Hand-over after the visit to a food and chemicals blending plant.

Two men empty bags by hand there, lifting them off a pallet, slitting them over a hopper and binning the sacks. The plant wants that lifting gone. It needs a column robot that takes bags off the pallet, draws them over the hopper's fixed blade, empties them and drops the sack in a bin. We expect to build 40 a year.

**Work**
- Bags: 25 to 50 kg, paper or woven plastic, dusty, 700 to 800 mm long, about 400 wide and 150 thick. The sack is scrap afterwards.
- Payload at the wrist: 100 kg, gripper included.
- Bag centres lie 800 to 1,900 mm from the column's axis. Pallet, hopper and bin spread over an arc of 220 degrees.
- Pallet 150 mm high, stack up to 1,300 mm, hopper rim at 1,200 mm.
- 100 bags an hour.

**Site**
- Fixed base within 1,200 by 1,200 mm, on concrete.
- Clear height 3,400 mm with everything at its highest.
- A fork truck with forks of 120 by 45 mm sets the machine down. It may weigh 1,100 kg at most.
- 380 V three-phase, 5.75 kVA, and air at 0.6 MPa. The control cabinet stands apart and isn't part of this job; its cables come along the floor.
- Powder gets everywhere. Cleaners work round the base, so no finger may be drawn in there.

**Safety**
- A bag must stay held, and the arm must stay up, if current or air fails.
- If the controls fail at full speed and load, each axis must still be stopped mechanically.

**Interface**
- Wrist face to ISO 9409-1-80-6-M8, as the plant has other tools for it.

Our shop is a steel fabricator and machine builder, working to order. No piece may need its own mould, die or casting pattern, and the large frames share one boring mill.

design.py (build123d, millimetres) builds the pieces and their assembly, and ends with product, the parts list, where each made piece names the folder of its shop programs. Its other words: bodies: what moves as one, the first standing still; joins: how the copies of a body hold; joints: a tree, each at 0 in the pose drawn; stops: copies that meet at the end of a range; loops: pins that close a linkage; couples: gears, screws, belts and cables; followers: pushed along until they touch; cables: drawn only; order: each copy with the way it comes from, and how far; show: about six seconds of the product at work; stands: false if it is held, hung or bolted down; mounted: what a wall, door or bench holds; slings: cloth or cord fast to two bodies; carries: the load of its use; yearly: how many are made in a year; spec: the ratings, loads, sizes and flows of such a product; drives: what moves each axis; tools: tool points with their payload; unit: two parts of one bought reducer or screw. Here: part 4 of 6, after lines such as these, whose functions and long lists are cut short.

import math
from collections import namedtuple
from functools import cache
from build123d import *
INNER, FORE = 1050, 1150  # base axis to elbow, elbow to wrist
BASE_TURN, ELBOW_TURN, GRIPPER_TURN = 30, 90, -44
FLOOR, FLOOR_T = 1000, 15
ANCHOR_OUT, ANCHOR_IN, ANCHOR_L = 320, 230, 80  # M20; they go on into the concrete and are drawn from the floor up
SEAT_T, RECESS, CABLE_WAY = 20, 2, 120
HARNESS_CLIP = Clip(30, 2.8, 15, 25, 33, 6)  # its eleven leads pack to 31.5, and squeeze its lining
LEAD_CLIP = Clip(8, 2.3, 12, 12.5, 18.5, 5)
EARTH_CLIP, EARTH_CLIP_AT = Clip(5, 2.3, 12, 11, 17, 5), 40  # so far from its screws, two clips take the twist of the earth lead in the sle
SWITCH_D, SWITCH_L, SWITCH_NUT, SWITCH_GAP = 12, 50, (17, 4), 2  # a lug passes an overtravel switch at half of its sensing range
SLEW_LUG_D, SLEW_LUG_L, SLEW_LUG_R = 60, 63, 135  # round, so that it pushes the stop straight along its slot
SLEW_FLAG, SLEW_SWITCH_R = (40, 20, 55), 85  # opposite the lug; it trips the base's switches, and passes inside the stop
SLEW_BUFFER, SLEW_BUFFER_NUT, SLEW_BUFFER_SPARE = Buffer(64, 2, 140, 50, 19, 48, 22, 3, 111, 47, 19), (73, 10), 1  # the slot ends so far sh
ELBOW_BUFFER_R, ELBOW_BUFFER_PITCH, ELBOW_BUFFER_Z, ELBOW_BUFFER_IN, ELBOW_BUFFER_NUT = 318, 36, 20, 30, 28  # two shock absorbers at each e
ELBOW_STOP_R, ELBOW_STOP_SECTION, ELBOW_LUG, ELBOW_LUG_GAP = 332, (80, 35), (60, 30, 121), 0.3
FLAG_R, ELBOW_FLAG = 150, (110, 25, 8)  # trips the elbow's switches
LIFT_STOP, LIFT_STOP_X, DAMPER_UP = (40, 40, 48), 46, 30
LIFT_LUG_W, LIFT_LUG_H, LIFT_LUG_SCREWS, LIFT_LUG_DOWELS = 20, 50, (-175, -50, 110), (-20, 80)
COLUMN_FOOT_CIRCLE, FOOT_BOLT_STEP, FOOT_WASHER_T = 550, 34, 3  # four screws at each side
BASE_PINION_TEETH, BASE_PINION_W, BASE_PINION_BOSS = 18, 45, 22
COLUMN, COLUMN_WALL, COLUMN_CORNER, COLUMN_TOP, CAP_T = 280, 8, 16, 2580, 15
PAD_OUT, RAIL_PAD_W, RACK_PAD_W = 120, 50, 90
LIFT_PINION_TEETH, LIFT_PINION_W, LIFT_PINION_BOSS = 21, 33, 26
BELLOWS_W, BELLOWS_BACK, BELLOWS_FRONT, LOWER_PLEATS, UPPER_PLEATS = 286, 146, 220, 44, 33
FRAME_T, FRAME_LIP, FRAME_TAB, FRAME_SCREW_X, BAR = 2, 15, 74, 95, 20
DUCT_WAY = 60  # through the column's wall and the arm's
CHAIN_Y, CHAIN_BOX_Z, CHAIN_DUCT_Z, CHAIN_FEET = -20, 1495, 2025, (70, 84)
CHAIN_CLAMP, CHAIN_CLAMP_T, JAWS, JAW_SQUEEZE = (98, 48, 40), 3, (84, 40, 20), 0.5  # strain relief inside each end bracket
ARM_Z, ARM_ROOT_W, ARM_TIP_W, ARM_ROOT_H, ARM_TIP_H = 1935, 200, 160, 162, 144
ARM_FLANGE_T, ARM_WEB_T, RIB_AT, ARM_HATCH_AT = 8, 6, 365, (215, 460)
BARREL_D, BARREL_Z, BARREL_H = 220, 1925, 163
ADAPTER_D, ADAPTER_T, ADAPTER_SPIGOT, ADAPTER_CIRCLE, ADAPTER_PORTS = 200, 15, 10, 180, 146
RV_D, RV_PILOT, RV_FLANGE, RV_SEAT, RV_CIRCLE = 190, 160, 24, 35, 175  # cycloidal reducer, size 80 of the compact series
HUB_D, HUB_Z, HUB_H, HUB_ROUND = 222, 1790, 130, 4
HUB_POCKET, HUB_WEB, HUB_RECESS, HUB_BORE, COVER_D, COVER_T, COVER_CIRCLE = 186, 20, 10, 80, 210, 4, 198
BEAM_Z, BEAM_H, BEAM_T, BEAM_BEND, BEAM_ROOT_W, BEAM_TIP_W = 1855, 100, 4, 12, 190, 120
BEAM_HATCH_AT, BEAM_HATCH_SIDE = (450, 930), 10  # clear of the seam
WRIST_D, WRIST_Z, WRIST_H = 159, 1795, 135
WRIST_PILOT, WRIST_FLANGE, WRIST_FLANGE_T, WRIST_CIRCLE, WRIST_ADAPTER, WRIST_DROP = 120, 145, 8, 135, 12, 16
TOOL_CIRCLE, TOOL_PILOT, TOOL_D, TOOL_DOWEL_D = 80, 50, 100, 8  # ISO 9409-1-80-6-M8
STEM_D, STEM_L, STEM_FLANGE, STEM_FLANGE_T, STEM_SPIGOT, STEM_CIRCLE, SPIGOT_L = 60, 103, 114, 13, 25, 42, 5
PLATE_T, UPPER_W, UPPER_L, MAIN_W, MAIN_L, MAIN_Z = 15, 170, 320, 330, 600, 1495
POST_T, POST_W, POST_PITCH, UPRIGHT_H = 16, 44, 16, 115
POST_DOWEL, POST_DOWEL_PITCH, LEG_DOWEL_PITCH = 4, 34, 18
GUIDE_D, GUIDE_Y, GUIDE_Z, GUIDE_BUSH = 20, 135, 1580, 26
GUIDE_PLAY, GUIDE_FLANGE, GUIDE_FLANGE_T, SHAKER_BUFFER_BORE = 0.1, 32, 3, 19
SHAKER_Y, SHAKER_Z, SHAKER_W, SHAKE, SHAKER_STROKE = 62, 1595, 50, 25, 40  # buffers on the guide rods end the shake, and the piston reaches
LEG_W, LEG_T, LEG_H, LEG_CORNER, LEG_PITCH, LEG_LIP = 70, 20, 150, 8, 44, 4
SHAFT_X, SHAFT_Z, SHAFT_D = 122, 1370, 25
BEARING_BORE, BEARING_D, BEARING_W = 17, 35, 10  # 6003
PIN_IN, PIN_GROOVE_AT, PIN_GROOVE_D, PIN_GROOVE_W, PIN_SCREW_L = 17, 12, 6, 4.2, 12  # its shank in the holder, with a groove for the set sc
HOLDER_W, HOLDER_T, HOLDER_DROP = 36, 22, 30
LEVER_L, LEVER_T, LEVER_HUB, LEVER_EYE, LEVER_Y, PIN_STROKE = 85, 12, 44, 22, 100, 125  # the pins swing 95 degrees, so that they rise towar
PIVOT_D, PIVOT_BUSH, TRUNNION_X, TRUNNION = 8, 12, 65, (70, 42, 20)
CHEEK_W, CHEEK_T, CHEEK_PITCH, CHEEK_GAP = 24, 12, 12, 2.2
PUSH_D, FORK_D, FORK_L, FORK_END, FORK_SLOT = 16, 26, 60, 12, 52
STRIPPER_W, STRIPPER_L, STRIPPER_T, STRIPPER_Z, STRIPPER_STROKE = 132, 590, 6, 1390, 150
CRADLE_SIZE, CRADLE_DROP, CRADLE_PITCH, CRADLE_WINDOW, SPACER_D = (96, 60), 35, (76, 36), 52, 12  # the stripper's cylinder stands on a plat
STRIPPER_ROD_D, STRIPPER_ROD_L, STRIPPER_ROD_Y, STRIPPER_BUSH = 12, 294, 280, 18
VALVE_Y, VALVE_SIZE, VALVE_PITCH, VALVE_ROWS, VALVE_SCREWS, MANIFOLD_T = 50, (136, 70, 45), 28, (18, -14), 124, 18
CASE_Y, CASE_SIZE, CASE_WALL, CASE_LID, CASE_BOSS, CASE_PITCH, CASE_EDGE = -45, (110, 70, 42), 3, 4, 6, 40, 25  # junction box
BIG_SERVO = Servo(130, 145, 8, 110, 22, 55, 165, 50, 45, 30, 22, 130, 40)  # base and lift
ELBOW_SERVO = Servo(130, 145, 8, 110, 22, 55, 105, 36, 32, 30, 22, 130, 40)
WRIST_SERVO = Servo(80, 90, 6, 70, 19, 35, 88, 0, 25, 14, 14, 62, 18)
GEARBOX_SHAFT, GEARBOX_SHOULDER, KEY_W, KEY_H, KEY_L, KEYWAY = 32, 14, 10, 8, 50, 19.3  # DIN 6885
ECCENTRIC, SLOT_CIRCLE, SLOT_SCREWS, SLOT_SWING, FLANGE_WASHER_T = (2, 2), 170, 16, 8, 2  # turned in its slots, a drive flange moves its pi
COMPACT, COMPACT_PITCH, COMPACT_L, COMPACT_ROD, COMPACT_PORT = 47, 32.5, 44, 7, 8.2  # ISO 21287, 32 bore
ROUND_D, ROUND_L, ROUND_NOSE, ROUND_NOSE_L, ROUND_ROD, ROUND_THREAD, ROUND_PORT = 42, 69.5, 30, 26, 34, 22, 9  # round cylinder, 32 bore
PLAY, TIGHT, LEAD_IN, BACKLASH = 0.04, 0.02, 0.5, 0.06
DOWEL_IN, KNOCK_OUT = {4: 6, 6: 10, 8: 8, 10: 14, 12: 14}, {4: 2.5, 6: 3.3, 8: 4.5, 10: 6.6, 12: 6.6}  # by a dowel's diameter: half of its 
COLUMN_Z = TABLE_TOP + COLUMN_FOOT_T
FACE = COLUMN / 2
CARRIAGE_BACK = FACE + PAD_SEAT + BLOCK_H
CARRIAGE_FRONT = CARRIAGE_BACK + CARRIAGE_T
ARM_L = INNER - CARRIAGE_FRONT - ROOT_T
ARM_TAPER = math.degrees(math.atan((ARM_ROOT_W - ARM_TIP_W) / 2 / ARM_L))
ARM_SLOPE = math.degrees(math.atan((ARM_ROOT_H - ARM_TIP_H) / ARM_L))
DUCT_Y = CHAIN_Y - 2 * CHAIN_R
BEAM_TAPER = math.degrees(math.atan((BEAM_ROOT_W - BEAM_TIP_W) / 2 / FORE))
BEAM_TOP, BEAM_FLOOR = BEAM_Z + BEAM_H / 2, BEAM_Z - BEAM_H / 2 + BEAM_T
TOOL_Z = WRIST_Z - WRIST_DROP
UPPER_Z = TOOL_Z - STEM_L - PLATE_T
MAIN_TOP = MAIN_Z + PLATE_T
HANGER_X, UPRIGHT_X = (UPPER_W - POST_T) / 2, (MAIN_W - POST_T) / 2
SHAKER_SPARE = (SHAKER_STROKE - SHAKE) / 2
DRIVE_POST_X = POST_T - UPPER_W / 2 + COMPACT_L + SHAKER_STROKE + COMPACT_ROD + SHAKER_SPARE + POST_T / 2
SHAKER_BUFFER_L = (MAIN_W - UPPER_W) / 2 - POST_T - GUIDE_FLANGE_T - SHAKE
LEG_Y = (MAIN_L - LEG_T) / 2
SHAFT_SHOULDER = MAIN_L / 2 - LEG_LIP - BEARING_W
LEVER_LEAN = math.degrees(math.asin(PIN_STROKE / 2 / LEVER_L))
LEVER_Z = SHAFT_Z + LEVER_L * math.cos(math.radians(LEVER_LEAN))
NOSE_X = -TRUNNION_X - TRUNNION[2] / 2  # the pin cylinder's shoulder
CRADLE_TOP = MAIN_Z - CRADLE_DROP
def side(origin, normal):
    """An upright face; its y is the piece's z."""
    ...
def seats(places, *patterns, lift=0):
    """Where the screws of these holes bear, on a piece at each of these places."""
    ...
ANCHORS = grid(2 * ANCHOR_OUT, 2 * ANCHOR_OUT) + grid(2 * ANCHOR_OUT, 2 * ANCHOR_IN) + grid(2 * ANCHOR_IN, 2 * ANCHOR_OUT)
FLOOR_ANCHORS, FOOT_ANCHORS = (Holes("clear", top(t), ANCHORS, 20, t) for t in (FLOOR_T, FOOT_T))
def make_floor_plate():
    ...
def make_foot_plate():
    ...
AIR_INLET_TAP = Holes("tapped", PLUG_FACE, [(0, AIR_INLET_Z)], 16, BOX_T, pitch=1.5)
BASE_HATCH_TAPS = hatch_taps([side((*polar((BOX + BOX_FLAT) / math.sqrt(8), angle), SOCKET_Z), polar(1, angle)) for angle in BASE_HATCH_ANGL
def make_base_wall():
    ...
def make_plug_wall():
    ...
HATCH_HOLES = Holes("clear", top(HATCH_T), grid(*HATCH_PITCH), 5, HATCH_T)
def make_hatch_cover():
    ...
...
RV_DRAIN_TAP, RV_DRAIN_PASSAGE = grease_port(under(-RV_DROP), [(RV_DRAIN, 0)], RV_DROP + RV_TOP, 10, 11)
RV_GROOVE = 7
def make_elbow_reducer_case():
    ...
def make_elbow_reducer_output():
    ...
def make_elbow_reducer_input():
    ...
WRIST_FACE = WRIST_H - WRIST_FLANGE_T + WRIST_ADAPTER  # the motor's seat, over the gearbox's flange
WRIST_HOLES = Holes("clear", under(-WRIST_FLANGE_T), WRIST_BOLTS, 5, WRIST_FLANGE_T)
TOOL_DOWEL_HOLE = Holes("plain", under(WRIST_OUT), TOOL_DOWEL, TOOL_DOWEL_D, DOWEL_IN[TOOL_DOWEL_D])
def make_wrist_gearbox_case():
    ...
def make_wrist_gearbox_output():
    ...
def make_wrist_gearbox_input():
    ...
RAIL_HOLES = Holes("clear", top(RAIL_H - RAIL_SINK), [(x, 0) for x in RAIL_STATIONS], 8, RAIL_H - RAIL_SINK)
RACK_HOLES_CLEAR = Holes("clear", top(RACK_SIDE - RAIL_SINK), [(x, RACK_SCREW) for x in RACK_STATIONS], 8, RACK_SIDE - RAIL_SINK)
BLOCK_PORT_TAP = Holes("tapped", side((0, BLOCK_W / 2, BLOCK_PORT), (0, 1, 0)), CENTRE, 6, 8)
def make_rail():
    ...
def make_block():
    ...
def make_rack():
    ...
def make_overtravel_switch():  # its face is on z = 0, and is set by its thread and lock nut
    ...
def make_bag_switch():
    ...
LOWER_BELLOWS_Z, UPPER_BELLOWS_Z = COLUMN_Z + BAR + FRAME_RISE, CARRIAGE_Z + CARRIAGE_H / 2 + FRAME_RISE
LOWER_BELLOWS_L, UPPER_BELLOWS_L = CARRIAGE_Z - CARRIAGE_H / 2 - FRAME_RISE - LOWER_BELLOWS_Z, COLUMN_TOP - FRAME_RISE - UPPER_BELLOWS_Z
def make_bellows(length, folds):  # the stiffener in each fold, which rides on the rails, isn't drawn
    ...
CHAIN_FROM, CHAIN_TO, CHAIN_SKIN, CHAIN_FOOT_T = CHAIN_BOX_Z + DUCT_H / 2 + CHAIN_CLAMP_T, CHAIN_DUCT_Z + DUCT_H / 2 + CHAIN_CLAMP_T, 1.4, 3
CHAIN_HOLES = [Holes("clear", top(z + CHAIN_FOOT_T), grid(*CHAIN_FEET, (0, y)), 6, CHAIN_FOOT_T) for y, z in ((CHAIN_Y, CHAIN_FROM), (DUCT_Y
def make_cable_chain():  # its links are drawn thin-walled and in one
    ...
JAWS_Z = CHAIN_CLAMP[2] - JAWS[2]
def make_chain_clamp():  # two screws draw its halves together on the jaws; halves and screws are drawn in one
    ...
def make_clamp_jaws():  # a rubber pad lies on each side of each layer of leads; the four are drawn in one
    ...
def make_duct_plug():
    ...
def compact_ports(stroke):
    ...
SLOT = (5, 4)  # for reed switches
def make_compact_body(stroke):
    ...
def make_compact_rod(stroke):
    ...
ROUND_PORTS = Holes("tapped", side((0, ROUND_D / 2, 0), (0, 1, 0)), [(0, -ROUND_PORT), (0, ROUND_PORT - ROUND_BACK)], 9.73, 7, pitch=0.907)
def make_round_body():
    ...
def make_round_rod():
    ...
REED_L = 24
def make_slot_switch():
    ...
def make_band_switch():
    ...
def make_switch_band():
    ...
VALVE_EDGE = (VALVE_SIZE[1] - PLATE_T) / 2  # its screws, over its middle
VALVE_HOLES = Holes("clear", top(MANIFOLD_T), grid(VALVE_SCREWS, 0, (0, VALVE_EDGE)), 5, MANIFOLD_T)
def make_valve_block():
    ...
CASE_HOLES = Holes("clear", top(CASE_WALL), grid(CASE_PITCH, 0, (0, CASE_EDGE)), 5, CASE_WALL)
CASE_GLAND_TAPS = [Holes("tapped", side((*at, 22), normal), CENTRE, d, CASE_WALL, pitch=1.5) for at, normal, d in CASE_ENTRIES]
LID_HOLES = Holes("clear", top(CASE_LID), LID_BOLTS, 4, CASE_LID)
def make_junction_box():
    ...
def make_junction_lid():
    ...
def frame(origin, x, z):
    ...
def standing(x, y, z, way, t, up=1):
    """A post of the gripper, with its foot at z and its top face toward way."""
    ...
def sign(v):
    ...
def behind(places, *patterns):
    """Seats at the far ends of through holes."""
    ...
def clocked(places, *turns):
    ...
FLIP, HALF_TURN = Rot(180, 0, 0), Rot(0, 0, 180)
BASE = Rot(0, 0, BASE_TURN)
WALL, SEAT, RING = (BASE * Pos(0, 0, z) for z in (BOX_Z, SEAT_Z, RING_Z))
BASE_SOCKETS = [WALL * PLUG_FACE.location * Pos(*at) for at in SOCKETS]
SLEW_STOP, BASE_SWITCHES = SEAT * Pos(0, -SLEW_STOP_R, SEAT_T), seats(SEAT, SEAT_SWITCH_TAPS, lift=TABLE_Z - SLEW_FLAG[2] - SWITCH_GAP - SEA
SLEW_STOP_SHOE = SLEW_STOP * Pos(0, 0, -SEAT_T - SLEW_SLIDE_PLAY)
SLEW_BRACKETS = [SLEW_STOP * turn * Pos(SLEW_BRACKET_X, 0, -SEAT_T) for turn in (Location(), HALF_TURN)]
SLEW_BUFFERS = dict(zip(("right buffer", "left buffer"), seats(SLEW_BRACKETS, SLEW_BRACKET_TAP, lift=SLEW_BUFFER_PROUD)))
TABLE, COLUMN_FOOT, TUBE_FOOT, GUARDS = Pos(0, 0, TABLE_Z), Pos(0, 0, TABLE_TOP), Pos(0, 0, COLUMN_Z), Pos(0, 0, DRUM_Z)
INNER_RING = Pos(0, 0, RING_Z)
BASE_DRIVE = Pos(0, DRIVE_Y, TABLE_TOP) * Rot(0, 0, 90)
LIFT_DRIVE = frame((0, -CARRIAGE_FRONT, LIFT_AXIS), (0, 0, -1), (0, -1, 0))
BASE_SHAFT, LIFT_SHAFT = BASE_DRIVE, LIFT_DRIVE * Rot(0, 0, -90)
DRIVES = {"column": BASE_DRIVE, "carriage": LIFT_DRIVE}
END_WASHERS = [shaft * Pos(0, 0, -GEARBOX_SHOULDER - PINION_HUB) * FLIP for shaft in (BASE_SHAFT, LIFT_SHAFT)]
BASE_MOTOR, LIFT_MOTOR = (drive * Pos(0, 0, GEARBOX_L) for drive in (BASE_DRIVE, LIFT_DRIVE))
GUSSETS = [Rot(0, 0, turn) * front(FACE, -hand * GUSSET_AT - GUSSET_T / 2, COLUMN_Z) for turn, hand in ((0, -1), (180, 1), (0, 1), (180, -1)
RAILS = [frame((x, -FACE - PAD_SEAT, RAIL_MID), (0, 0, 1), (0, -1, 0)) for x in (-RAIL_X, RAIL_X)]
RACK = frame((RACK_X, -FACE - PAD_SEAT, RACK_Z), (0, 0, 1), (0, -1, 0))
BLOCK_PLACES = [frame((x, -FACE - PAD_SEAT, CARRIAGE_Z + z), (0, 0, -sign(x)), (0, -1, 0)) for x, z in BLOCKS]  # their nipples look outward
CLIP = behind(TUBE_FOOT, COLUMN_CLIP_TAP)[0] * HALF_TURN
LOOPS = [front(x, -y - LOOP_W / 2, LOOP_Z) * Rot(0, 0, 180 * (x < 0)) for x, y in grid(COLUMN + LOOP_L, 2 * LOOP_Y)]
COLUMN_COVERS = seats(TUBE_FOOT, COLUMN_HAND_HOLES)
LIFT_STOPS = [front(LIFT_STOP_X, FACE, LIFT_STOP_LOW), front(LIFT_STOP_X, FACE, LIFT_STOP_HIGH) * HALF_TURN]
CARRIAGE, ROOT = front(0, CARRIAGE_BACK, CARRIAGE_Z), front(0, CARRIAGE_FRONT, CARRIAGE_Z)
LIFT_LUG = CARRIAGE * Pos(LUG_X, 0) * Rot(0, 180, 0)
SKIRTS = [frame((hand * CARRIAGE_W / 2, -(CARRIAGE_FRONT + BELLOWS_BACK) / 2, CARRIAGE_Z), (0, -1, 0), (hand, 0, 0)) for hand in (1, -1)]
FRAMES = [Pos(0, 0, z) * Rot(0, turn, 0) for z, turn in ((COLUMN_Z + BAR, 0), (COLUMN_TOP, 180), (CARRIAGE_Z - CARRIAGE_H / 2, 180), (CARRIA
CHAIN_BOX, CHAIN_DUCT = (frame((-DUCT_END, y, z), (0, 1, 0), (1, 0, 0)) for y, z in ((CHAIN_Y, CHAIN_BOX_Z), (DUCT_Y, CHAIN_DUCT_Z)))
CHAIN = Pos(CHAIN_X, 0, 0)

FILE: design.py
ARM = Pos(0, ARM_L - INNER, ARM_Z) * Rot(0, 0, -90)
ARM_TOP = ARM * Pos(0, 0, ARM_ROOT_H - ARM_FLANGE_T) * Rot(0, ARM_SLOPE, 0)
ARM_RIGHT, ARM_LEFT = (ARM * Pos(0, hand * ARM_ROOT_W / 2, ARM_FLANGE_T) * Rot(0, 0, -hand * ARM_TAPER) * Pos(0, ARM_WEB_T * (hand < 0)) * Plane.XZ.location for hand in (1, -1))
ELBOW = Pos(0, -INNER, 0)
BARREL, ELBOW_STOP = ELBOW * Pos(0, 0, BARREL_Z), ELBOW * Pos(0, 0, ARM_Z - ELBOW_STOP_SECTION[1])
REDUCER, ADAPTER, ELBOW_MOTOR = (ELBOW * Pos(0, 0, BARREL_Z + z) for z in (RV_SEAT, BARREL_H - ADAPTER_T, BARREL_H))
FOREARM = ELBOW * Rot(0, 0, ELBOW_TURN - 90)
HUB, REDUCER_OUTPUT = FOREARM * Pos(0, 0, HUB_Z), FOREARM * Pos(0, 0, BARREL_Z + RV_SEAT)
COVER = HUB * Pos(0, 0, COVER_T) * FLIP
NEAR, FAR = (FOREARM * Pos(0, 0, BEAM_Z) * turn * BEAM_MIDDLE.inverse() for turn in (Location(), FLIP))
BASE_HATCHES, ARM_HATCHES, NEAR_HATCHES = ([place * h.face.location for h in taps] for place, taps in ((WALL, BASE_HATCH_TAPS), (ARM_TOP, ARM_HATCH_TAPS), (NEAR, NEAR_HATCH_TAPS)))
WRIST = FOREARM * Pos(FORE, 0, 0)
WRIST_GEARBOX = WRIST * Pos(0, 0, WRIST_Z + WRIST_FLANGE_T)
WRIST_MOTOR = WRIST_GEARBOX * Pos(0, 0, WRIST_FACE) * Rot(0, 0, 90)
GRIPPER = WRIST * Rot(0, 0, GRIPPER_TURN)
STEM, UPPER, MAIN = (GRIPPER * Pos(0, 0, z) for z in (TOOL_Z - STEM_L, UPPER_Z, MAIN_Z))
HANGER_PLACES = [standing(x, y, UPPER_Z, (sign(x), 0, 0), POST_T, -1) for x, y in HANGERS]
BRACKET = standing(-HANGER_X, SHAKER_Y, UPPER_Z, (-1, 0, 0), POST_T, -1)
DRIVE_POST = standing(DRIVE_POST_X, SHAKER_Y, MAIN_TOP, (1, 0, 0), POST_T)
GUIDES = [GRIPPER * frame((-GUIDE_L / 2, y, GUIDE_Z), (0, 1, 0), (1, 0, 0)) for y in (-GUIDE_Y, GUIDE_Y)]
GUIDE_ENDS = seats(GUIDES, *GUIDE_TAPS, lift=(MAIN_W - GUIDE_L) / 2)
GUIDE_FROM, GUIDE_TO = POST_T - (MAIN_W - GUIDE_L) / 2, (MAIN_W + GUIDE_L) / 2 - POST_T  # the uprights' inner faces, along a guide rod
SHAKER = GRIPPER * frame((POST_T - UPPER_W / 2, SHAKER_Y, SHAKER_Z), (0, 0, 1), (1, 0, 0))
CRADLE = GRIPPER * Pos(0, 0, CRADLE_TOP) * FLIP
STRIPPER = GRIPPER * Pos(0, 0, CRADLE_TOP + COMPACT_L + STRIPPER_STROKE) * Rot(0, 180, 0)
STRIPPER_PLATE = GRIPPER * Pos(0, 0, STRIPPER_Z + STRIPPER_T) * FLIP
BANKS = {"right": GRIPPER, "left": GRIPPER * HALF_TURN}  # a bank's cylinder lies on the other side
SHAFTS = {hand: bank * frame((SHAFT_X, 0, SHAFT_Z), (1, 0, 0), (0, 1, 0)) for hand, bank in BANKS.items()}
LEVERS = {hand: shaft * Pos(0, 0, LEVER_Y - LEVER_T / 2) * Rot(0, 0, -LEVER_LEAN) for hand, shaft in SHAFTS.items()}
CYLINDERS = {hand: bank * frame((NOSE_X, LEVER_Y, LEVER_Z), (0, 1, 0), (1, 0, 0)) for hand, bank in BANKS.items()}
PUSH_RODS = {hand: cylinder * Pos(0, 0, ROUND_ROD + 5) * Rot(0, 0, 90) for hand, cylinder in CYLINDERS.items()}
HOLDERS = {hand: [shaft * Pos(0, 0, z - HOLDER_T / 2) for z in PIN_STATIONS] for hand, shaft in SHAFTS.items()}
BEARINGS = {hand: [shaft * turn * Pos(0, 0, SHAFT_SHOULDER) for turn in (Location(), FLIP)] for hand, shaft in SHAFTS.items()}
LEG_PLACES = [standing(hand * SHAFT_X, hand * y, MAIN_Z, (0, -hand * sign(y), 0), LEG_T, -1) for hand in (1, -1) for y in (LEG_Y, -LEG_Y)]
CHEEK_PLACES = [standing(x, y, MAIN_Z, (0, sign(-sign(x) * LEVER_Y - y), 0), CHEEK_T, -1) for x, y in CHEEKS]
VALVES, CASE = (GRIPPER * side((hand * UPPER_W / 2, y, UPPER_Z + PLATE_T / 2 - edge), (hand, 0, 0)).location for hand, y, edge in ((1, VALVE_Y, VALVE_EDGE), (-1, CASE_Y, CASE_EDGE)))
BOARD, LID = CASE * Pos(0, 0, CASE_WALL + CASE_BOSS), CASE * Pos(0, 0, CASE_SIZE[2])
BAG_SWITCH = seats(MAIN, MAIN_SWITCH_TAP)[0]
SLOT_SWITCH = STRIPPER * Pos(COMPACT / 2 - SLOT[1], 0, (COMPACT_L - REED_L) / 2)  # beside the piston when the stripper is up
BAND_SWITCHES = {hand: [cylinder * Pos(0, 0, -ROUND_L / 2 - back) for back in (0, PIN_STROKE)] for hand, cylinder in CYLINDERS.items()}  # over the piston when the pins are shut, and open
SHAKER_ELBOWS = [s * HALF_TURN for s in seats(SHAKER, compact_ports(SHAKER_STROKE))]
STRIPPER_ELBOWS = [s * HALF_TURN for s in seats(STRIPPER, compact_ports(STRIPPER_STROKE))]
PIN_ELBOWS = {hand: seats(cylinder, ROUND_PORTS) for hand, cylinder in CYLINDERS.items()}
MOTORS = {"Base": (BIG_SERVO, BASE_MOTOR, "column", 90), "Lift": (BIG_SERVO, LIFT_MOTOR, "carriage", 90), "Elbow": (ELBOW_SERVO, ELBOW_MOTOR, "carriage", 0), "Wrist": (WRIST_SERVO, WRIST_MOTOR, "forearm", 0)}
COLUMN_GLANDS, WEB_GLANDS, ARM_GLANDS = seats(TUBE_FOOT, *COLUMN_GLAND_TAPS), seats(ARM_RIGHT, *WEB_TAPS), seats(ARM_TOP, *ARM_TOP_TAPS)
NEAR_GLANDS, FAR_GLANDS, CASE_GLANDS = seats(NEAR, *NEAR_TAPS), seats(FAR, *FAR_TAPS), seats(CASE, *CASE_GLAND_TAPS)
HOSE_GLANDS = [seats(ARM_TOP, ARM_HOSE_TAP)[0], NEAR_GLANDS[0]]
SWITCHES, AIR_INLET = seats(TUBE_FOOT, COLUMN_SWITCH_TAPS, lift=CARRIAGE_BACK - LIFT_LUG_H - SWITCH_GAP - FACE), seats(WALL, AIR_INLET_TAP)[0]
ARM_SWITCHES = seats(ARM, ARM_SWITCH_TAPS, lift=ARM_Z - SWITCH_GAP - ELBOW_FLAG[2] - BEAM_TOP)
CHAIN_CLAMPS = [CHAIN * Pos(0, y, z - CHAIN_CLAMP_T) for y, z in ((CHAIN_Y, CHAIN_FROM), (DUCT_Y, CHAIN_TO))]
BOSS = FOREARM * Pos(BEAM_HATCH_AT[0], 0, BEAM_FLOOR)
EARTH_LUGS = {"base": clocked(seats(SEAT, SEAT_EARTH_TAPS), -90, 90), "column": clocked(behind(TUBE_FOOT, COLUMN_EARTH_TAPS), 90, -90),  # of the lead that arrives, and of the one that goes on
              "carriage": clocked(seats(ARM, ARM_EARTH_TAPS), 180, 0), "forearm": clocked(seats(BOSS, BOSS_EARTH_TAP), 180)}
EARTH_CLIPS = {"base": seats(SEAT, SEAT_CLIP_TAP)[0] * HALF_TURN, "column": behind(TUBE_FOOT, COLUMN_EARTH_CLIP_TAP)[0] * HALF_TURN}
HANG_CLIPS, STEM_CLIPS = clocked(seats(FAR, FAR_CLIP_TAPS), *[-90 - BEAM_TAPER] * 2), clocked(seats(STEM, *STEM_CLIP_TAPS), 180, 0)


def on(body, *places):
    return [(body, p) for group in places for p in (group if isinstance(group, list) else [group])]


Locators = namedtuple("Locators", "dowels pins")


def locators(place, *patterns):
    """Each pair of dowel holes takes a round dowel and a diamond pin, whose lands lie across the line between the two."""
    dowels, pins = [], []
    for h in patterns:
        places = seats(place, h, lift=-DOWEL_IN[h.size])
        dowels += places[::2]
        pins += [at * Rot(0, 0, math.degrees(math.atan2(x0 - x1, y1 - y0))) for at, (x0, y0), (x1, y1) in zip(places[1::2], h.spots[::2], h.spots[1::2])]
    return Locators(dowels, pins)


LUG_LOCATORS, UPPER_LOCATORS, MAIN_LOCATORS = locators(CARRIAGE, CARRIAGE_LUG_DOWELS), locators(UPPER, UPPER_POST_DOWELS), locators(MAIN, MAIN_POST_DOWELS, MAIN_LEG_DOWELS)


def banks(body, places):
    """The same on the right and on the left bank of pins."""
    return [pair for hand in BANKS for pair in on(body.format(hand), places(hand))]


def earthed(lift):
    """So far over each earth lug's seat."""
    return [(body, lug * Pos(0, 0, lift)) for body, lugs in EARTH_LUGS.items() for lug in lugs]


CAP, BUTTON, SUNK, SET, HEX = "ISO4762", "ISO7380", "ISO10642", "ISO4026", "ISO4017"
# The screws of slewing ring, slew stop, column, pinions, gearboxes and gripper, the shoulder screws and the stripper's stud go in with threadlocker, which isn't drawn
SCREWS = {
    "Socket screw": (CAP, 4, 12, on("base", seats(BASE_SOCKETS, SOCKET_HOLES))),
    "Earth screw": (CAP, 6, 10, earthed(LUG_T + LOCK_T)),
    "Slew stop screw": (CAP, SLEW_STOP_TAPS.size, 65, on("slew stop", seats(SLEW_STOP_SHOE, SLEW_SHOE_HOLES))),
    "Lift stop screw": (CAP, 8, 55, on("carriage", seats(LIFT_LUG, LUG_HOLES))),
    "Outer ring screw": (CAP, 16, 60, on("base", seats(RING, OUTER_RING_HOLES))),
    "Inner ring screw": (CAP, 16, 65, on("column", seats(INNER_RING, INNER_RING_HOLES))),
    "Column screw": (CAP, 16, 50, on("column", seats(COLUMN_FOOT, COLUMN_FOOT_HOLES, lift=FOOT_WASHER_T))),
    "Base gearbox screw": (CAP, 8, 20, on("column", seats(BASE_DRIVE, FLANGE_GEARBOX_HOLES))),
    "Lift gearbox screw": (CAP, 8, 20, on("carriage", seats(LIFT_DRIVE, FLANGE_GEARBOX_HOLES))),
    "Flange screw": (CAP, 10, 35, [pair for body, drive in DRIVES.items() for pair in on(body, seats(drive, FLANGE_SEATS, lift=FLANGE_WASHER_T))]),
    "Pinion screw": (SUNK, 12, 25, on("base pinion", seats(END_WASHERS[0], WASHER_HOLE)) + on("lift pinion", seats(END_WASHERS[1], WASHER_HOLE))),

    "Motor screw": (CAP, 8, 25, [pair for s, place, body, _ in list(MOTORS.values())[:3] for pair in on(body, seats(place, servo_holes(s)))]),
    "Guard screw": (BUTTON, 5, 12, on("column", seats([GUARDS * p for p in GUARD_PLACES], *GUARD_HOLES), seats(GUARDS, *NOSE_HOLES))),
    "Hatch screw": (BUTTON, 5, 8, on("base", seats(BASE_HATCHES, HATCH_HOLES)) + on("column", seats(COLUMN_COVERS, COLUMN_COVER_HOLES))
                    + on("carriage", seats(ARM_HATCHES, HATCH_HOLES)) + on("forearm", seats(NEAR_HATCHES, HATCH_HOLES))),
    "Clip screw": (CAP, HARNESS_CLIP.screw, 10, on("column", seats(CLIP, clip_hole(HARNESS_CLIP)))),
    "Lead clip screw": (BUTTON, LEAD_CLIP.screw, 10, on("forearm", seats(HANG_CLIPS, clip_hole(LEAD_CLIP))) + on("wrist", seats(STEM_CLIPS, clip_hole(LEAD_CLIP)))
                        + [(body, seats(clip, clip_hole(EARTH_CLIP))[0]) for body, clip in EARTH_CLIPS.items()]),
    "Loop screw": (HEX, 8, 20, on("column", behind(LOOPS, LOOP_HOLES))),
    "Rail screw": (CAP, 8, 25, on("column", seats(RAILS, RAIL_HOLES), seats(RACK, RACK_HOLES_CLEAR))),
    "Block screw": (CAP, 8, 20, on("carriage", seats(CARRIAGE, CARRIAGE_BLOCK_HOLES))),
    "Skirt screw": (BUTTON, 5, 10, on("carriage", seats(SKIRTS, SKIRT_HOLES))),
    "Frame screw": (BUTTON, 5, 10, on("column", seats(FRAMES[:2], FRAME_HOLES)) + on("carriage", seats(FRAMES[2:], FRAME_HOLES))),
    "Bellows box screw": (BUTTON, 5, 10, on("column", seats(TUBE_FOOT, BIN_HOLES))),
    "Chain screw": (BUTTON, 6, 12, on("column", seats(CHAIN, CHAIN_HOLES[0])) + on("carriage", seats(CHAIN, CHAIN_HOLES[1]))),
    "Arm screw": (CAP, 12, 35, on("carriage", seats(ROOT, ROOT_HOLES))),
    "Reducer screw": (CAP, 8, 40, on("carriage", seats(REDUCER, RV_HOLES))),
    "Adapter screw": (CAP, 6, 20, on("carriage", seats(ADAPTER, ADAPTER_HOLES))),
    "Hub screw": (CAP, 10, 35, on("forearm", seats(HUB, HUB_HOLES))),
    "Cover screw": (SUNK, 4, 12, on("forearm", seats(COVER, COVER_HOLES))),
    "Wrist gearbox screw": (CAP, 5, 20, on("forearm", seats(WRIST_GEARBOX, WRIST_HOLES))),
    "Wrist motor screw": (CAP, 6, 16, on("forearm", seats(WRIST_MOTOR, servo_holes(WRIST_SERVO)))),
    "Tool screw": (CAP, 8, 25, on("wrist", seats(STEM, STEM_HOLES))),
    "Stem screw": (CAP, 8, 20, on("wrist", seats(UPPER, UPPER_STEM_HOLES))),
    "Hanger screw": (CAP, 6, 20, on("wrist", seats(UPPER, UPPER_POST_HOLES))),
    "Upright screw": (CAP, 6, 20, on("frame", seats(MAIN, MAIN_POST_HOLES))),
    "Cylinder screw": (CAP, 6, 16, on("wrist", seats(BRACKET, BRACKET_HOLES)) + on("frame", seats(CRADLE, CRADLE_HOLES))),
    "Cradle screw": (CAP, 6, 55, on("frame", seats(MAIN, MAIN_CRADLE_HOLES))),
    "Shaker screw": (CAP, 8, 25, on("frame", seats(DRIVE_POST, DRIVE_POST_HOLE))),
    "Guide screw": (BUTTON, 8, 16, on("frame", [end * Pos(0, 0, 2) for end in GUIDE_ENDS])),
    "Leg screw": (CAP, 8, 20, on("frame", seats(MAIN, MAIN_LEG_HOLES))),
    "Cheek screw": (CAP, 5, 20, on("frame", seats(MAIN, MAIN_CHEEK_HOLES))),
    "Holder screw": (BUTTON, 6, 16, banks("{} pins", lambda hand: seats(HOLDERS[hand], HOLDER_SCREW))),
    "Pin screw": (SET, 4, PIN_SCREW_L, banks("{} pins", lambda hand: seats(HOLDERS[hand], HOLDER_TAP, lift=PIN_SCREW_L - (HOLDER_W - PIN_GROOVE_D) / 2))),
    "Stripper screw": (SUNK, 6, 16, on("stripper", seats(STRIPPER_PLATE, STRIPPER_HOLES))),
    "Valve screw": (CAP, 5, 30, on("wrist", seats(VALVES, VALVE_HOLES))),
    "Box screw": (BUTTON, 5, 12, on("wrist", seats(CASE, CASE_HOLES, lift=1))),
    "Board screw": (CAP, 3, 6, on("wrist", seats(BOARD, BOARD_HOLES))),
    "Lid screw": (BUTTON, 4, 12, on("wrist", seats(LID, LID_HOLES))),
}
ANCHOR_SEATS = seats(BASE * Pos(0, 0, FLOOR_T), FOOT_ANCHORS)
PLACES = {
    "Floor plate": on("base", BASE),
    "Anchor": on("base", [BASE * Pos(x, y, ANCHOR_L) for x, y in ANCHORS]),
    "Anchor washer": on("base", ANCHOR_SEATS),
    "Anchor nut": on("base", [s * Pos(0, 0, 3) for s in ANCHOR_SEATS]),
    "Foot plate": on("base", BASE * Pos(0, 0, FLOOR_T)),
    "Base wall": on("base", WALL * HALF_TURN),
    "Plug wall": on("base", WALL),
    "Ring seat": on("base", SEAT),
    "Power socket": on("base", BASE_SOCKETS[0]),
    "Signal socket": on("base", BASE_SOCKETS[1]),
    "Air inlet": on("base", AIR_INLET),
    "Slew bracket": on("base", SLEW_BRACKETS),
    "Slew stop": on("slew stop", SLEW_STOP),
    "Slew shoe": on("slew stop", SLEW_STOP_SHOE),
    "Slew lug": on("column", TABLE * Pos(0, SLEW_LUG_R) * FLIP),
    "Slew flag": on("column", TABLE * Pos(0, -SLEW_SWITCH_R) * FLIP),
    "Slew buffer": on("base", *SLEW_BUFFERS.values()),
    "Slew buffer rod": list(SLEW_BUFFERS.items()),
    "Slew buffer nut": on("base", seats(SLEW_BRACKETS, SLEW_BRACKET_TAP)),
    "Lift buffer": on("column", seats(LIFT_STOPS, LIFT_STOP_TAP)),
    "Hatch cover": on("base", BASE_HATCHES) + on("carriage", ARM_HATCHES),
    "Column cover": on("column", COLUMN_COVERS),
    "Forearm cover": on("forearm", NEAR_HATCHES),
    "Harness clip": on("column", CLIP),
    "Lead clip": on("forearm", HANG_CLIPS) + on("wrist", STEM_CLIPS),
    "Earth clip": list(EARTH_CLIPS.items()),
    "Grease nipple": on("column", seats(TABLE, TABLE_PORTS)) + on("carriage", seats(BLOCK_PLACES, BLOCK_PORT_TAP), seats(CARRIAGE, CARRIAGE_PORT), seats(ADAPTER, ADAPTER_PORT_TAPS)[1]),
    "Vent": on("carriage", seats(ADAPTER, ADAPTER_PORT_TAPS)[0]),
    "Grease plug": on("carriage", seats(BARREL, BARREL_PORT, lift=-PLUG_SUNK)) + on("forearm", seats(REDUCER_OUTPUT, RV_DRAIN_TAP)),
    "Key hole plug": on("column", seats(COLUMN_FOOT, COLUMN_FOOT_KEY_HOLES)),
    "Earth lug": earthed(0),
    "Toothed washer": earthed(LUG_T),
    "Slew grommet": on("base", SEAT * Pos(0, 0, SEAT_T)) + on("column", TABLE * FLIP),
    "Duct grommet": on("column", seats(TUBE_FOOT, COLUMN_WINDOW)) + on("carriage", seats(ARM_LEFT, WEB_WINDOW)),
    "Slewing outer ring": on("base", RING),
    "Slewing inner ring": on("column", INNER_RING),
    "Turntable": on("column", TABLE),
    "Drum guard": on("column", [GUARDS * p for p in GUARD_PLACES]),
    "Nose guard": on("column", GUARDS),
    "Nose floor": on("column", GUARDS),
    "Drive flange": list(DRIVES.items()),
    "Flange washer": [pair for body, drive in DRIVES.items() for pair in on(body, seats(drive, FLANGE_SEATS))],
    "Base pinion": on("base pinion", BASE_SHAFT * Pos(0, 0, -GEARBOX_SHOULDER - BASE_PINION_BOSS - BASE_PINION_W)),
    "Lift pinion": on("lift pinion", LIFT_SHAFT * Pos(0, 0, -GEARBOX_SHOULDER - LIFT_PINION_BOSS - LIFT_PINION_W)),
    "Key": on("base pinion", BASE_SHAFT) + on("lift pinion", LIFT_SHAFT),
    "End washer": on("base pinion", END_WASHERS[0]) + on("lift pinion", END_WASHERS[1]),
    "Column dowel": on("column", seats(TABLE, TABLE_DOWELS, lift=-DOWEL_IN[12])),
    "Column foot": on("column", COLUMN_FOOT),
    "Column washer": on("column", seats(COLUMN_FOOT, COLUMN_FOOT_HOLES)),
    "Column": on("column", TUBE_FOOT),
    "Column cap": on("column", Pos(0, 0, COLUMN_TOP)),
    "Front gusset": on("column", GUSSETS[:2]),
    "Gusset": on("column", GUSSETS[2:]),
    "Fork loop": on("column", LOOPS),
    "Rail pad": on("column", frame((PAD_OUT, -FACE, PAD_MID), (0, 0, 1), (0, -1, 0))),
    "Rack pad": on("column", frame((-PAD_OUT, -FACE, PAD_MID), (0, 0, -1), (0, -1, 0))),
    "Bellows bar": on("column", Pos(0, BAR / 2 - CARRIAGE_FRONT, COLUMN_Z)),
    "Chain box": on("column", CHAIN_BOX),
    "Duct plug": on("column", CHAIN_BOX) + on("carriage", CHAIN_DUCT),
    "Rail": on("column", RAILS),
    "Block": on("carriage", BLOCK_PLACES),
    "Rack": on("column", RACK),
    "Lift stop": on("column", LIFT_STOPS),
    "Lift lug": on("carriage", LIFT_LUG),
    "Lug dowel": on("carriage", LUG_LOCATORS.dowels),
    "Lug diamond pin": on("carriage", LUG_LOCATORS.pins),
    "Overtravel switch": on("column", SWITCHES) + on("base", BASE_SWITCHES) + on("carriage", ARM_SWITCHES),
    "Switch nut": on("column", seats(TUBE_FOOT, COLUMN_SWITCH_TAPS)) + on("base", behind(SEAT, SEAT_SWITCH_TAPS)) + on("carriage", seats(ARM, ARM_SWITCH_TAPS)),
    "Bellows frame": on("column", FRAMES[:2]) + on("carriage", FRAMES[2:]),
    "Lower bellows": on("column", Pos(0, 0, LOWER_BELLOWS_Z)),
    "Upper bellows": on("carriage", Pos(0, 0, UPPER_BELLOWS_Z)),
    "Bellows box": on("column", TUBE_FOOT),
    "Cable chain": on("column", CHAIN),
    "Chain clamp": on("column", CHAIN_CLAMPS[0]) + on("carriage", CHAIN_CLAMPS[1]),
    "Clamp jaws": on("column", CHAIN_CLAMPS[0] * Pos(0, 0, JAWS_Z)) + on("carriage", CHAIN_CLAMPS[1] * Pos(0, 0, CHAIN_CLAMP[2]) * FLIP),
    "Carriage": on("carriage", CARRIAGE),
    "Carriage skirt": on("carriage", SKIRTS),
    "Arm dowel": on("carriage", seats(CARRIAGE, CARRIAGE_DOWELS, lift=-DOWEL_IN[10])),
    "Arm root": on("carriage", ROOT),
    "Arm bottom": on("carriage", ARM),
    "Arm top": on("carriage", ARM_TOP),
    "Arm left": on("carriage", ARM_LEFT),
    "Arm right": on("carriage", ARM_RIGHT),
    "Arm rib": on("carriage", ARM * frame((RIB_AT, 0, ARM_FLANGE_T + RIB_H / 2), (0, 1, 0), (1, 0, 0))),
    "Chain duct": on("carriage", CHAIN_DUCT),
    "Elbow barrel": on("carriage", BARREL),
    "Elbow stop": on("carriage", ELBOW_STOP),
    "Elbow buffer": on("carriage", seats(ELBOW_STOP, *ELBOW_STOP_TAPS)),
    "Elbow lug": on("forearm", FOREARM * Pos(ELBOW_BUFFER_R, 0, BEAM_FLOOR)),
    "Elbow flag": on("forearm", FOREARM * Pos(FLAG_R, 0, BEAM_TOP) * Rot(0, 0, 90)),
    "Earth boss": on("forearm", BOSS),
    "Motor adapter": on("carriage", ADAPTER),
    "O-ring": on("carriage", REDUCER * Pos(0, 0, RV_GROOVE), ADAPTER * Pos(0, 0, -GROOVE_AT)),
    "Shaft seal": on("carriage", ADAPTER * Pos(0, 0, -ADAPTER_SPIGOT)),
    "Elbow reducer case": on("carriage", REDUCER),
    "Elbow reducer output": on("forearm", REDUCER_OUTPUT),
    "Elbow reducer input": on("elbow rotor", REDUCER),
    "Elbow hub": on("forearm", HUB),
    "Hub cover": on("forearm", COVER),
    "Near channel": on("forearm", NEAR),
    "Far channel": on("forearm", FAR),
    "Wrist hub": on("forearm", WRIST * Pos(0, 0, WRIST_Z)),
    "Wrist gearbox case": on("forearm", WRIST_GEARBOX),
    "Wrist gearbox output": on("wrist", WRIST_GEARBOX * Rot(0, 0, GRIPPER_TURN)),
    "Wrist gearbox input": on("wrist rotor", WRIST_GEARBOX * Rot(0, 0, 90)),
    "Power gland": on("column", COLUMN_GLANDS[0]) + on("carriage", WEB_GLANDS[0], ARM_GLANDS[0]),
    "Gland": on("column", COLUMN_GLANDS[1]) + on("carriage", WEB_GLANDS[1], ARM_GLANDS[1]) + on("forearm", NEAR_GLANDS[1:], FAR_GLANDS) + on("wrist", CASE_GLANDS[1:]),
    "Sensor gland": on("wrist", CASE_GLANDS[0]),
    "Hose gland": on("carriage", HOSE_GLANDS[0]) + on("forearm", HOSE_GLANDS[1]),
    "Stem": on("wrist", STEM),
    "Tool dowel": on("wrist", seats(WRIST_GEARBOX * Rot(0, 0, GRIPPER_TURN), TOOL_DOWEL_HOLE, lift=-TOOL_DOWEL_HOLE.depth)),
    "Plate dowel": on("wrist", seats(STEM, STEM_PLATE_DOWEL, lift=-DOWEL_IN[6])),
    "Upper plate": on("wrist", UPPER),
    "Post dowel": on("wrist", UPPER_LOCATORS.dowels) + on("frame", MAIN_LOCATORS.dowels),
    "Post diamond pin": on("wrist", UPPER_LOCATORS.pins) + on("frame", MAIN_LOCATORS.pins),
    "Hanger": on("wrist", HANGER_PLACES),
    "Guide bush": on("wrist", seats(HANGER_PLACES, HANGER_SEAT)),
    "Shaker bracket": on("wrist", BRACKET),
    "Shaker cylinder": on("wrist", SHAKER),
    "Shaker rod": on("frame", SHAKER * Pos(0, 0, SHAKER_SPARE)),
    "Shaker buffer": on("frame", [guide * Pos(0, 0, z) for guide in GUIDES for z in (GUIDE_FROM, GUIDE_TO - SHAKE - SHAKER_BUFFER_L)]),
    "Buffer spacer": on("frame", [guide * Pos(0, 0, GUIDE_TO - SHAKE) for guide in GUIDES]),
    "Valve block": on("wrist", VALVES),
    "Junction box": on("wrist", CASE),
    "Sealing washer": on("wrist", seats(CASE, CASE_HOLES)),
    "Junction lid": on("wrist", LID),
    "Gripper board": on("wrist", BOARD),
    "Air elbow": on("wrist", SHAKER_ELBOWS) + on("frame", STRIPPER_ELBOWS) + banks("{} cylinder", PIN_ELBOWS.get),
    "Main plate": on("frame", MAIN),
    "Upright": on("frame", [standing(x, y, MAIN_TOP, (sign(x), 0, 0), POST_T) for x, y in UPRIGHTS]),
    "Drive post": on("frame", DRIVE_POST),
    "Guide rod": on("frame", GUIDES),
    "Guide washer": on("frame", GUIDE_ENDS),
    "Leg": on("frame", LEG_PLACES),
    "Bearing outer ring": banks("frame", BEARINGS.get),
    "Bearing inner ring": banks("{} pins", BEARINGS.get),
    "Pin shaft": banks("{} pins", SHAFTS.get),
    "Pin holder": banks("{} pins", HOLDERS.get),
    "Pin": banks("{} pins", lambda hand: seats(HOLDERS[hand], HOLDER_SOCKET)),
    "Lever": banks("{} pins", LEVERS.get),
    "Lever pin": banks("{} pins", lambda hand: seats(LEVERS[hand], LEVER_CROSS, lift=-(LEVER_HUB + LEVER_PIN_L) / 2)),
    "Lever bush": banks("{} pins", lambda hand: seats(LEVERS[hand], LEVER_SEAT, lift=-LEVER_T)),
    "Cheek": on("frame", CHEEK_PLACES),
    "Cheek bush": on("frame", seats(CHEEK_PLACES, CHEEK_SEAT)),
    "Trunnion": banks("{} cylinder", CYLINDERS.get),
    "Trunnion screw": banks("{} cylinder", lambda hand: seats(CYLINDERS[hand], *TRUNNION_PINS)),
    "Pin cylinder": banks("{} cylinder", CYLINDERS.get),
    "Piston rod": banks("{} rod", CYLINDERS.get),

    "Rod nut": banks("{} rod", lambda hand: CYLINDERS[hand] * Pos(0, 0, ROUND_ROD)),
    "Push rod": banks("{} rod", PUSH_RODS.get),
    "Fork screw": banks("{} rod", lambda hand: seats(PUSH_RODS[hand], PUSH_CROSS, lift=-(FORK_D + FORK_GAP) / 2)),
    "Grip switch": banks("{} cylinder", BAND_SWITCHES.get),
    "Switch band": banks("{} cylinder", BAND_SWITCHES.get),
    "Bag switch": on("frame", BAG_SWITCH),
    "Stripper switch": on("frame", SLOT_SWITCH),
    "Cradle": on("frame", CRADLE),
    "Spacer": on("frame", [GRIPPER * Pos(x, y, CRADLE_TOP) for x, y in CRADLE_TAPS.spots]),
    "Stripper cylinder": on("frame", STRIPPER),
    "Stripper piston": on("stripper", STRIPPER),
    "Stripper bush": on("frame", seats(MAIN, MAIN_BUSH_SEATS)),
    "Stripper stem": on("stripper", GRIPPER * Pos(0, 0, STRIPPER_Z + STRIPPER_T)),
    "Stripper rod": on("stripper", [GRIPPER * Pos(x, y, STRIPPER_Z + STRIPPER_T) for x, y in MAIN_BUSH_SEATS.spots]),
    "Stripper plate": on("stripper", STRIPPER_PLATE),
    **{name: screw[3] for name, screw in SCREWS.items()},
}
for axis, (servo, place, body, _) in MOTORS.items():
    PLACES.update({f"{axis} {part}": on(body, place) for part in ("stator", "encoder", "brake")[:3 if servo.brake else 2]})
    PLACES[f"{axis} rotor"] = on(f"{axis.lower()} rotor", place)
    PLACES.update({f"{axis} {lead} plug": on(body, place * face.location) for lead, (face, _) in zip(("power", "encoder"), socket_faces(servo))})
for axis, body, drive, shaft in (("Base", "column", BASE_DRIVE, BASE_SHAFT), ("Lift", "carriage", LIFT_DRIVE, LIFT_SHAFT)):
    PLACES.update({f"{axis} gearbox nose": on(body, drive), f"{axis} gearbox case": on(body, drive),
                   f"{axis} gearbox output": on(f"{axis.lower()} pinion", shaft), f"{axis} gearbox input": on(f"{axis.lower()} rotor", drive)})


def placed(name, piece=None):
    """The copies of a piece; a screw is drawn from its line in SCREWS."""
    piece = piece or make_screw(*SCREWS[name][:3])
    return [place * piece for _, place in PLACES[name]]


def plug_of(axis, which):
    return make_plug(MOTORS[axis][0], which, MOTORS[axis][3])


if __name__ == "__main__":
    assembly = Compound(children=[
        *placed("Floor plate", make_floor_plate()),  # Floor plate
        *placed("Anchor", make_anchor()),  # Anchor
        *placed("Anchor washer", make_ring(21, 37, 3)),  # Anchor washer
        *placed("Anchor nut", make_nut(20, 30, 18)),  # Anchor nut
        *placed("Foot plate", make_foot_plate()),  # Foot plate
        *placed("Base wall", make_base_wall()),  # Base wall
        *placed("Plug wall", make_plug_wall()),  # Plug wall
        *placed("Ring seat", make_ring_seat()),  # Ring seat
        *placed("Power socket", make_base_socket()),  # Power socket
        *placed("Signal socket", make_base_socket()),  # Signal socket
        *placed("Air inlet", make_gland(16)),  # Air inlet
        *placed("Slew bracket", make_slew_bracket()),  # Slew bracket
        *placed("Slew stop", make_slew_stop()),  # Slew stop
        *placed("Slew shoe", make_slew_shoe()),  # Slew shoe
        *placed("Slew lug", make_slew_lug()),  # Slew lug
        *placed("Slew flag", make_slew_flag()),  # Slew flag
        *placed("Slew buffer", make_buffer(SLEW_BUFFER)),  # Slew buffer
        *placed("Slew buffer rod", make_buffer_rod(SLEW_BUFFER)),  # Slew buffer rod
        *placed("Slew buffer nut", make_ring(SLEW_BUFFER.d, *SLEW_BUFFER_NUT)),  # Slew buffer nut
        *placed("Lift buffer", make_damper(LIFT_STOP[1])),  # Lift buffer
        *placed("Hatch cover", make_hatch_cover()),  # Hatch cover
        *placed("Column cover", make_column_cover()),  # Column cover
        *placed("Forearm cover", make_hatch_cover()),  # Forearm cover
        *placed("Harness clip", make_clip(HARNESS_CLIP)),  # Harness clip
        *placed("Lead clip", make_clip(LEAD_CLIP)),  # Lead clip
        *placed("Earth clip", make_clip(EARTH_CLIP)),  # Earth clip
        *placed("Grease nipple", make_grease_nipple_nipple()),  # Grease nipple
        *placed("Vent", make_vent()),  # Vent
        *placed("Grease plug", make_grease_plug()),  # Grease plug
        *placed("Key hole plug", make_key_hole_plug()),  # Key hole plug
        *placed("Earth lug", make_earth_lug()),  # Earth lug
        *placed("Toothed washer", make_ring(6.4, 11, LOCK_T)),  # Toothed washer
        *placed("Slew grommet", make_flanged_bush(CABLE_WAY - 8, CABLE_WAY, 22, CABLE_WAY + 10, 2)),  # Slew grommet
        *placed("Duct grommet", make_flanged_bush(DUCT_WAY - 5, DUCT_WAY, 10, DUCT_WAY + 6, 2)),  # Duct grommet
        *placed("Slewing outer ring", make_outer_ring()),  # Slewing outer ring
        *placed("Slewing inner ring", make_inner_ring()),  # Slewing inner ring
        *placed("Turntable", make_turntable()),  # Turntable
        *placed("Drum guard", make_drum_guard()),  # Drum guard
        *placed("Nose guard", make_nose_guard()),  # Nose guard
        *placed("Nose floor", make_nose_floor()),  # Nose floor
        *placed("Drive flange", make_drive_flange()),  # Drive flange
        *placed("Flange washer", make_ring(10.5, 20, FLANGE_WASHER_T)),  # Flange washer
        *placed("Base pinion", make_base_pinion()),  # Base pinion
        *placed("Lift pinion", make_lift_pinion()),  # Lift pinion
        *placed("Key", make_key()),  # Key
        *placed("End washer", make_end_washer()),  # End washer
        *placed("Column dowel", make_dowel(12)),  # Column dowel
        *placed("Column foot", make_column_foot()),  # Column foot
        *placed("Column washer", make_ring(17, 30, FOOT_WASHER_T)),  # Column washer
        *placed("Column", make_column()),  # Column
        *placed("Column cap", make_column_cap()),  # Column cap
        *placed("Front gusset", make_front_gusset()),  # Front gusset
        *placed("Gusset", make_gusset()),  # Gusset
        *placed("Fork loop", make_fork_loop()),  # Fork loop
        *placed("Rail pad", make_rail_pad()),  # Rail pad
        *placed("Rack pad", make_rack_pad()),  # Rack pad
        *placed("Bellows bar", make_bellows_bar()),  # Bellows bar
        *placed("Chain box", make_chain_box()),  # Chain box
        *placed("Duct plug", make_duct_plug()),  # Duct plug
        *placed("Rail", make_rail()),  # Rail
        *placed("Block", make_block()),  # Block
        *placed("Rack", make_rack()),  # Rack
        *placed("Lift stop", make_lift_stop()),  # Lift stop
        *placed("Lift lug", make_lift_lug()),  # Lift lug
        *placed("Lug dowel", make_dowel(LUG_DOWELS.size)),  # Lug dowel
        *placed("Lug diamond pin", make_diamond_pin(LUG_DOWELS.size)),  # Lug diamond pin
        *placed("Overtravel switch", make_overtravel_switch()),  # Overtravel switch
        *placed("Switch nut", make_nut(SWITCH_D, *SWITCH_NUT)),  # Switch nut
        *placed("Bellows frame", make_bellows_frame()),  # Bellows frame
        *placed("Lower bellows", make_bellows(LOWER_BELLOWS_L, LOWER_PLEATS)),  # Lower bellows
        *placed("Upper bellows", make_bellows(UPPER_BELLOWS_L, UPPER_PLEATS)),  # Upper bellows
        *placed("Bellows box", make_bellows_box()),  # Bellows box
        *placed("Cable chain", make_cable_chain()),  # Cable chain
        *placed("Chain clamp", make_chain_clamp()),  # Chain clamp
        *placed("Clamp jaws", make_clamp_jaws()),  # Clamp jaws
        *placed("Carriage", make_carriage()),  # Carriage
        *placed("Carriage skirt", make_carriage_skirt()),  # Carriage skirt
        *placed("Arm dowel", make_dowel(10)),  # Arm dowel
        *placed("Arm root", make_arm_root()),  # Arm root
        *placed("Arm bottom", make_arm_bottom()),  # Arm bottom
        *placed("Arm top", make_arm_top()),  # Arm top
        *placed("Arm left", make_arm_left()),  # Arm left
        *placed("Arm right", make_arm_right()),  # Arm right
        *placed("Arm rib", make_arm_rib()),  # Arm rib
        *placed("Chain duct", make_chain_duct()),  # Chain duct
        *placed("Elbow barrel", make_elbow_barrel()),  # Elbow barrel
        *placed("Elbow stop", make_elbow_stop()),  # Elbow stop
        *placed("Elbow buffer", make_damper(ELBOW_BUFFER_IN, ELBOW_BUFFER_NUT)),  # Elbow buffer
        *placed("Elbow lug", make_elbow_lug()),  # Elbow lug
        *placed("Elbow flag", make_elbow_flag()),  # Elbow flag
        *placed("Earth boss", make_earth_boss()),  # Earth boss
        *placed("Motor adapter", make_motor_adapter()),  # Motor adapter
        *placed("O-ring", make_o_ring()),  # O-ring
        *placed("Shaft seal", make_shaft_seal()),  # Shaft seal
        *placed("Elbow reducer case", make_elbow_reducer_case()),  # Elbow reducer case
        *placed("Elbow reducer output", make_elbow_reducer_output()),  # Elbow reducer output
        *placed("Elbow reducer input", make_elbow_reducer_input()),  # Elbow reducer input
        *placed("Elbow hub", make_elbow_hub()),  # Elbow hub
        *placed("Hub cover", make_hub_cover()),  # Hub cover
        *placed("Near channel", make_near_channel()),  # Near channel
        *placed("Far channel", make_far_channel()),  # Far channel
        *placed("Wrist hub", make_wrist_hub()),  # Wrist hub
        *placed("Wrist gearbox case", make_wrist_gearbox_case()),  # Wrist gearbox case
        *placed("Wrist gearbox output", make_wrist_gearbox_output()),  # Wrist gearbox output
        *placed("Wrist gearbox input", make_wrist_gearbox_input()),  # Wrist gearbox input
        *placed("Power gland", make_gland(20)),  # Power gland
        *placed("Gland", make_gland(16)),  # Gland
        *placed("Sensor gland", make_gland(20)),  # Sensor gland
        *placed("Hose gland", make_gland(32)),  # Hose gland
        *placed("Stem", make_stem()),  # Stem
        *placed("Tool dowel", make_dowel(TOOL_DOWEL_D)),  # Tool dowel
        *placed("Plate dowel", make_dowel(6)),  # Plate dowel
        *placed("Upper plate", make_upper_plate()),  # Upper plate
        *placed("Post dowel", make_dowel(POST_DOWEL)),  # Post dowel
        *placed("Post diamond pin", make_diamond_pin(POST_DOWEL)),  # Post diamond pin
        *placed("Hanger", make_hanger()),  # Hanger
        *placed("Guide bush", make_flanged_bush(GUIDE_D, GUIDE_BUSH, 15, GUIDE_FLANGE, GUIDE_FLANGE_T)),  # Guide bush
        *placed("Shaker bracket", make_shaker_bracket()),  # Shaker bracket
        *placed("Shaker cylinder", make_compact_body(SHAKER_STROKE)),  # Shaker cylinder
        *placed("Shaker rod", make_compact_rod(SHAKER_STROKE)),  # Shaker rod
        *placed("Shaker buffer", make_ring(SHAKER_BUFFER_BORE, GUIDE_FLANGE, SHAKER_BUFFER_L)),  # Shaker buffer
        *placed("Buffer spacer", make_ring(GUIDE_D, GUIDE_FLANGE, SHAKE)),  # Buffer spacer
        *placed("Valve block", make_valve_block()),  # Valve block
        *placed("Junction box", make_junction_box()),  # Junction box
        *placed("Sealing washer", make_ring(5.3, 10, 1)),  # Sealing washer
        *placed("Junction lid", make_junction_lid()),  # Junction lid
        *placed("Gripper board", make_gripper_board()),  # Gripper board
        *placed("Air elbow", make_air_elbow()),  # Air elbow
        *placed("Main plate", make_main_plate()),  # Main plate
        *placed("Upright", make_upright()),  # Upright
        *placed("Drive post", make_drive_post()),  # Drive post
        *placed("Guide rod", make_guide_rod()),  # Guide rod
        *placed("Guide washer", make_ring(8.4, 24, 2)),  # Guide washer
        *placed("Leg", make_leg()),  # Leg
        *placed("Bearing outer ring", make_ring(22.9, BEARING_D, BEARING_W)),  # Bearing outer ring
        *placed("Bearing inner ring", make_ring(BEARING_BORE, 22.8, BEARING_W)),  # Bearing inner ring
        *placed("Pin shaft", make_pin_shaft()),  # Pin shaft
        *placed("Pin holder", make_pin_holder()),  # Pin holder
        *placed("Pin", make_pin()),  # Pin
        *placed("Lever", make_lever()),  # Lever
        *placed("Lever pin", make_spring_pin()),  # Lever pin
        *placed("Lever bush", make_ring(PIVOT_D + PLAY, PIVOT_BUSH, LEVER_T)),  # Lever bush
        *placed("Cheek", make_cheek()),  # Cheek
        *placed("Cheek bush", make_flanged_bush(PIVOT_D + PLAY, PIVOT_BUSH, 12, 16, 2)),  # Cheek bush
        *placed("Trunnion", make_trunnion()),  # Trunnion
        *placed("Trunnion screw", make_shoulder_screw(TRUNNION_SHOULDER)),  # Trunnion screw
        *placed("Pin cylinder", make_round_body()),  # Pin cylinder
        *placed("Piston rod", make_round_rod()),  # Piston rod
        *placed("Rod nut", make_nut(10, 16, 5)),  # Rod nut
        *placed("Push rod", make_push_rod()),  # Push rod
        *placed("Fork screw", make_shoulder_screw(FORK_SHOULDER)),  # Fork screw
        *placed("Grip switch", make_band_switch()),  # Grip switch
        *placed("Switch band", make_switch_band()),  # Switch band
        *placed("Bag switch", make_bag_switch()),  # Bag switch
        *placed("Stripper switch", make_slot_switch()),  # Stripper switch
        *placed("Cradle", make_cradle()),  # Cradle
        *placed("Spacer", make_ring(6.4, SPACER_D, CRADLE_DROP)),  # Spacer
        *placed("Stripper cylinder", make_compact_body(STRIPPER_STROKE)),  # Stripper cylinder
        *placed("Stripper piston", make_compact_rod(STRIPPER_STROKE)),  # Stripper piston
        *placed("Stripper bush", make_flanged_bush(STRIPPER_ROD_D, STRIPPER_BUSH, 12, 24, 3)),  # Stripper bush
        *placed("Stripper stem", make_stripper_stem()),  # Stripper stem
        *placed("Stripper rod", make_stripper_rod()),  # Stripper rod
        *placed("Stripper plate", make_stripper_plate()),  # Stripper plate
        *placed("Base stator", make_stator(BIG_SERVO)),  # Base stator
        *placed("Base encoder", make_encoder(BIG_SERVO)),  # Base encoder
        *placed("Base brake", make_brake(BIG_SERVO)),  # Base brake
        *placed("Base rotor", make_rotor(BIG_SERVO)),  # Base rotor
        *placed("Base power plug", plug_of("Base", 0)),  # Base power plug
        *placed("Base encoder plug", plug_of("Base", 1)),  # Base encoder plug
        *placed("Lift stator", make_stator(BIG_SERVO)),  # Lift stator
        *placed("Lift encoder", make_encoder(BIG_SERVO)),  # Lift encoder
        *placed("Lift brake", make_brake(BIG_SERVO)),  # Lift brake
        *placed("Lift rotor", make_rotor(BIG_SERVO)),  # Lift rotor
        *placed("Lift power plug", plug_of("Lift", 0)),  # Lift power plug
        *placed("Lift encoder plug", plug_of("Lift", 1)),  # Lift encoder plug
        *placed("Elbow stator", make_stator(ELBOW_SERVO)),  # Elbow stator
        *placed("Elbow encoder", make_encoder(ELBOW_SERVO)),  # Elbow encoder
        *placed("Elbow brake", make_brake(ELBOW_SERVO)),  # Elbow brake
        *placed("Elbow rotor", make_rotor(ELBOW_SERVO)),  # Elbow rotor
        *placed("Elbow power plug", plug_of("Elbow", 0)),  # Elbow power plug
        *placed("Elbow encoder plug", plug_of("Elbow", 1)),  # Elbow encoder plug
        *placed("Wrist stator", make_stator(WRIST_SERVO)),  # Wrist stator
        *placed("Wrist encoder", make_encoder(WRIST_SERVO)),  # Wrist encoder
        *placed("Wrist rotor", make_rotor(WRIST_SERVO)),  # Wrist rotor
        *placed("Wrist power plug", plug_of("Wrist", 0)),  # Wrist power plug
        *placed("Wrist encoder plug", plug_of("Wrist", 1)),  # Wrist encoder plug
        *placed("Base gearbox nose", make_gearbox_nose()),  # Base gearbox nose
        *placed("Base gearbox case", make_gearbox_case()),  # Base gearbox case
        *placed("Base gearbox output", make_gearbox_output()),  # Base gearbox output
        *placed("Base gearbox input", make_gearbox_input()),  # Base gearbox input
        *placed("Lift gearbox nose", make_gearbox_nose()),  # Lift gearbox nose
        *placed("Lift gearbox case", make_gearbox_case()),  # Lift gearbox case
        *placed("Lift gearbox output", make_gearbox_output()),  # Lift gearbox output
        *placed("Lift gearbox input", make_gearbox_input()),  # Lift gearbox input
        *placed("Socket screw"),  # Socket screw
        *placed("Earth screw"),  # Earth screw
        *placed("Slew stop screw"),  # Slew stop screw
        *placed("Lift stop screw"),  # Lift stop screw
        *placed("Outer ring screw"),  # Outer ring screw
        *placed("Inner ring screw"),  # Inner ring screw
        *placed("Column screw"),  # Column screw
        *placed("Base gearbox screw"),  # Base gearbox screw
        *placed("Lift gearbox screw"),  # Lift gearbox screw
        *placed("Flange screw"),  # Flange screw
        *placed("Pinion screw"),  # Pinion screw
        *placed("Motor screw"),  # Motor screw
        *placed("Guard screw"),  # Guard screw
        *placed("Hatch screw"),  # Hatch screw
        *placed("Clip screw"),  # Clip screw
        *placed("Lead clip screw"),  # Lead clip screw
        *placed("Loop screw"),  # Loop screw
        *placed("Rail screw"),  # Rail screw
        *placed("Block screw"),  # Block screw
        *placed("Skirt screw"),  # Skirt screw
        *placed("Frame screw"),  # Frame screw
        *placed("Bellows box screw"),  # Bellows box screw
        *placed("Chain screw"),  # Chain screw
        *placed("Arm screw"),  # Arm screw
        *placed("Reducer screw"),  # Reducer screw
        *placed("Adapter screw"),  # Adapter screw
        *placed("Hub screw"),  # Hub screw
        *placed("Cover screw"),  # Cover screw
        *placed("Wrist gearbox screw"),  # Wrist gearbox screw
        *placed("Wrist motor screw"),  # Wrist motor screw
        *placed("Tool screw"),  # Tool screw
        *placed("Stem screw"),  # Stem screw
        *placed("Hanger screw"),  # Hanger screw
        *placed("Upright screw"),  # Upright screw
        *placed("Cylinder screw"),  # Cylinder screw
        *placed("Cradle screw"),  # Cradle screw
        *placed("Shaker screw"),  # Shaker screw
        *placed("Guide screw"),  # Guide screw
        *placed("Leg screw"),  # Leg screw
        *placed("Cheek screw"),  # Cheek screw
        *placed("Holder screw"),  # Holder screw
        *placed("Pin screw"),  # Pin screw
        *placed("Stripper screw"),  # Stripper screw
        *placed("Valve screw"),  # Valve screw
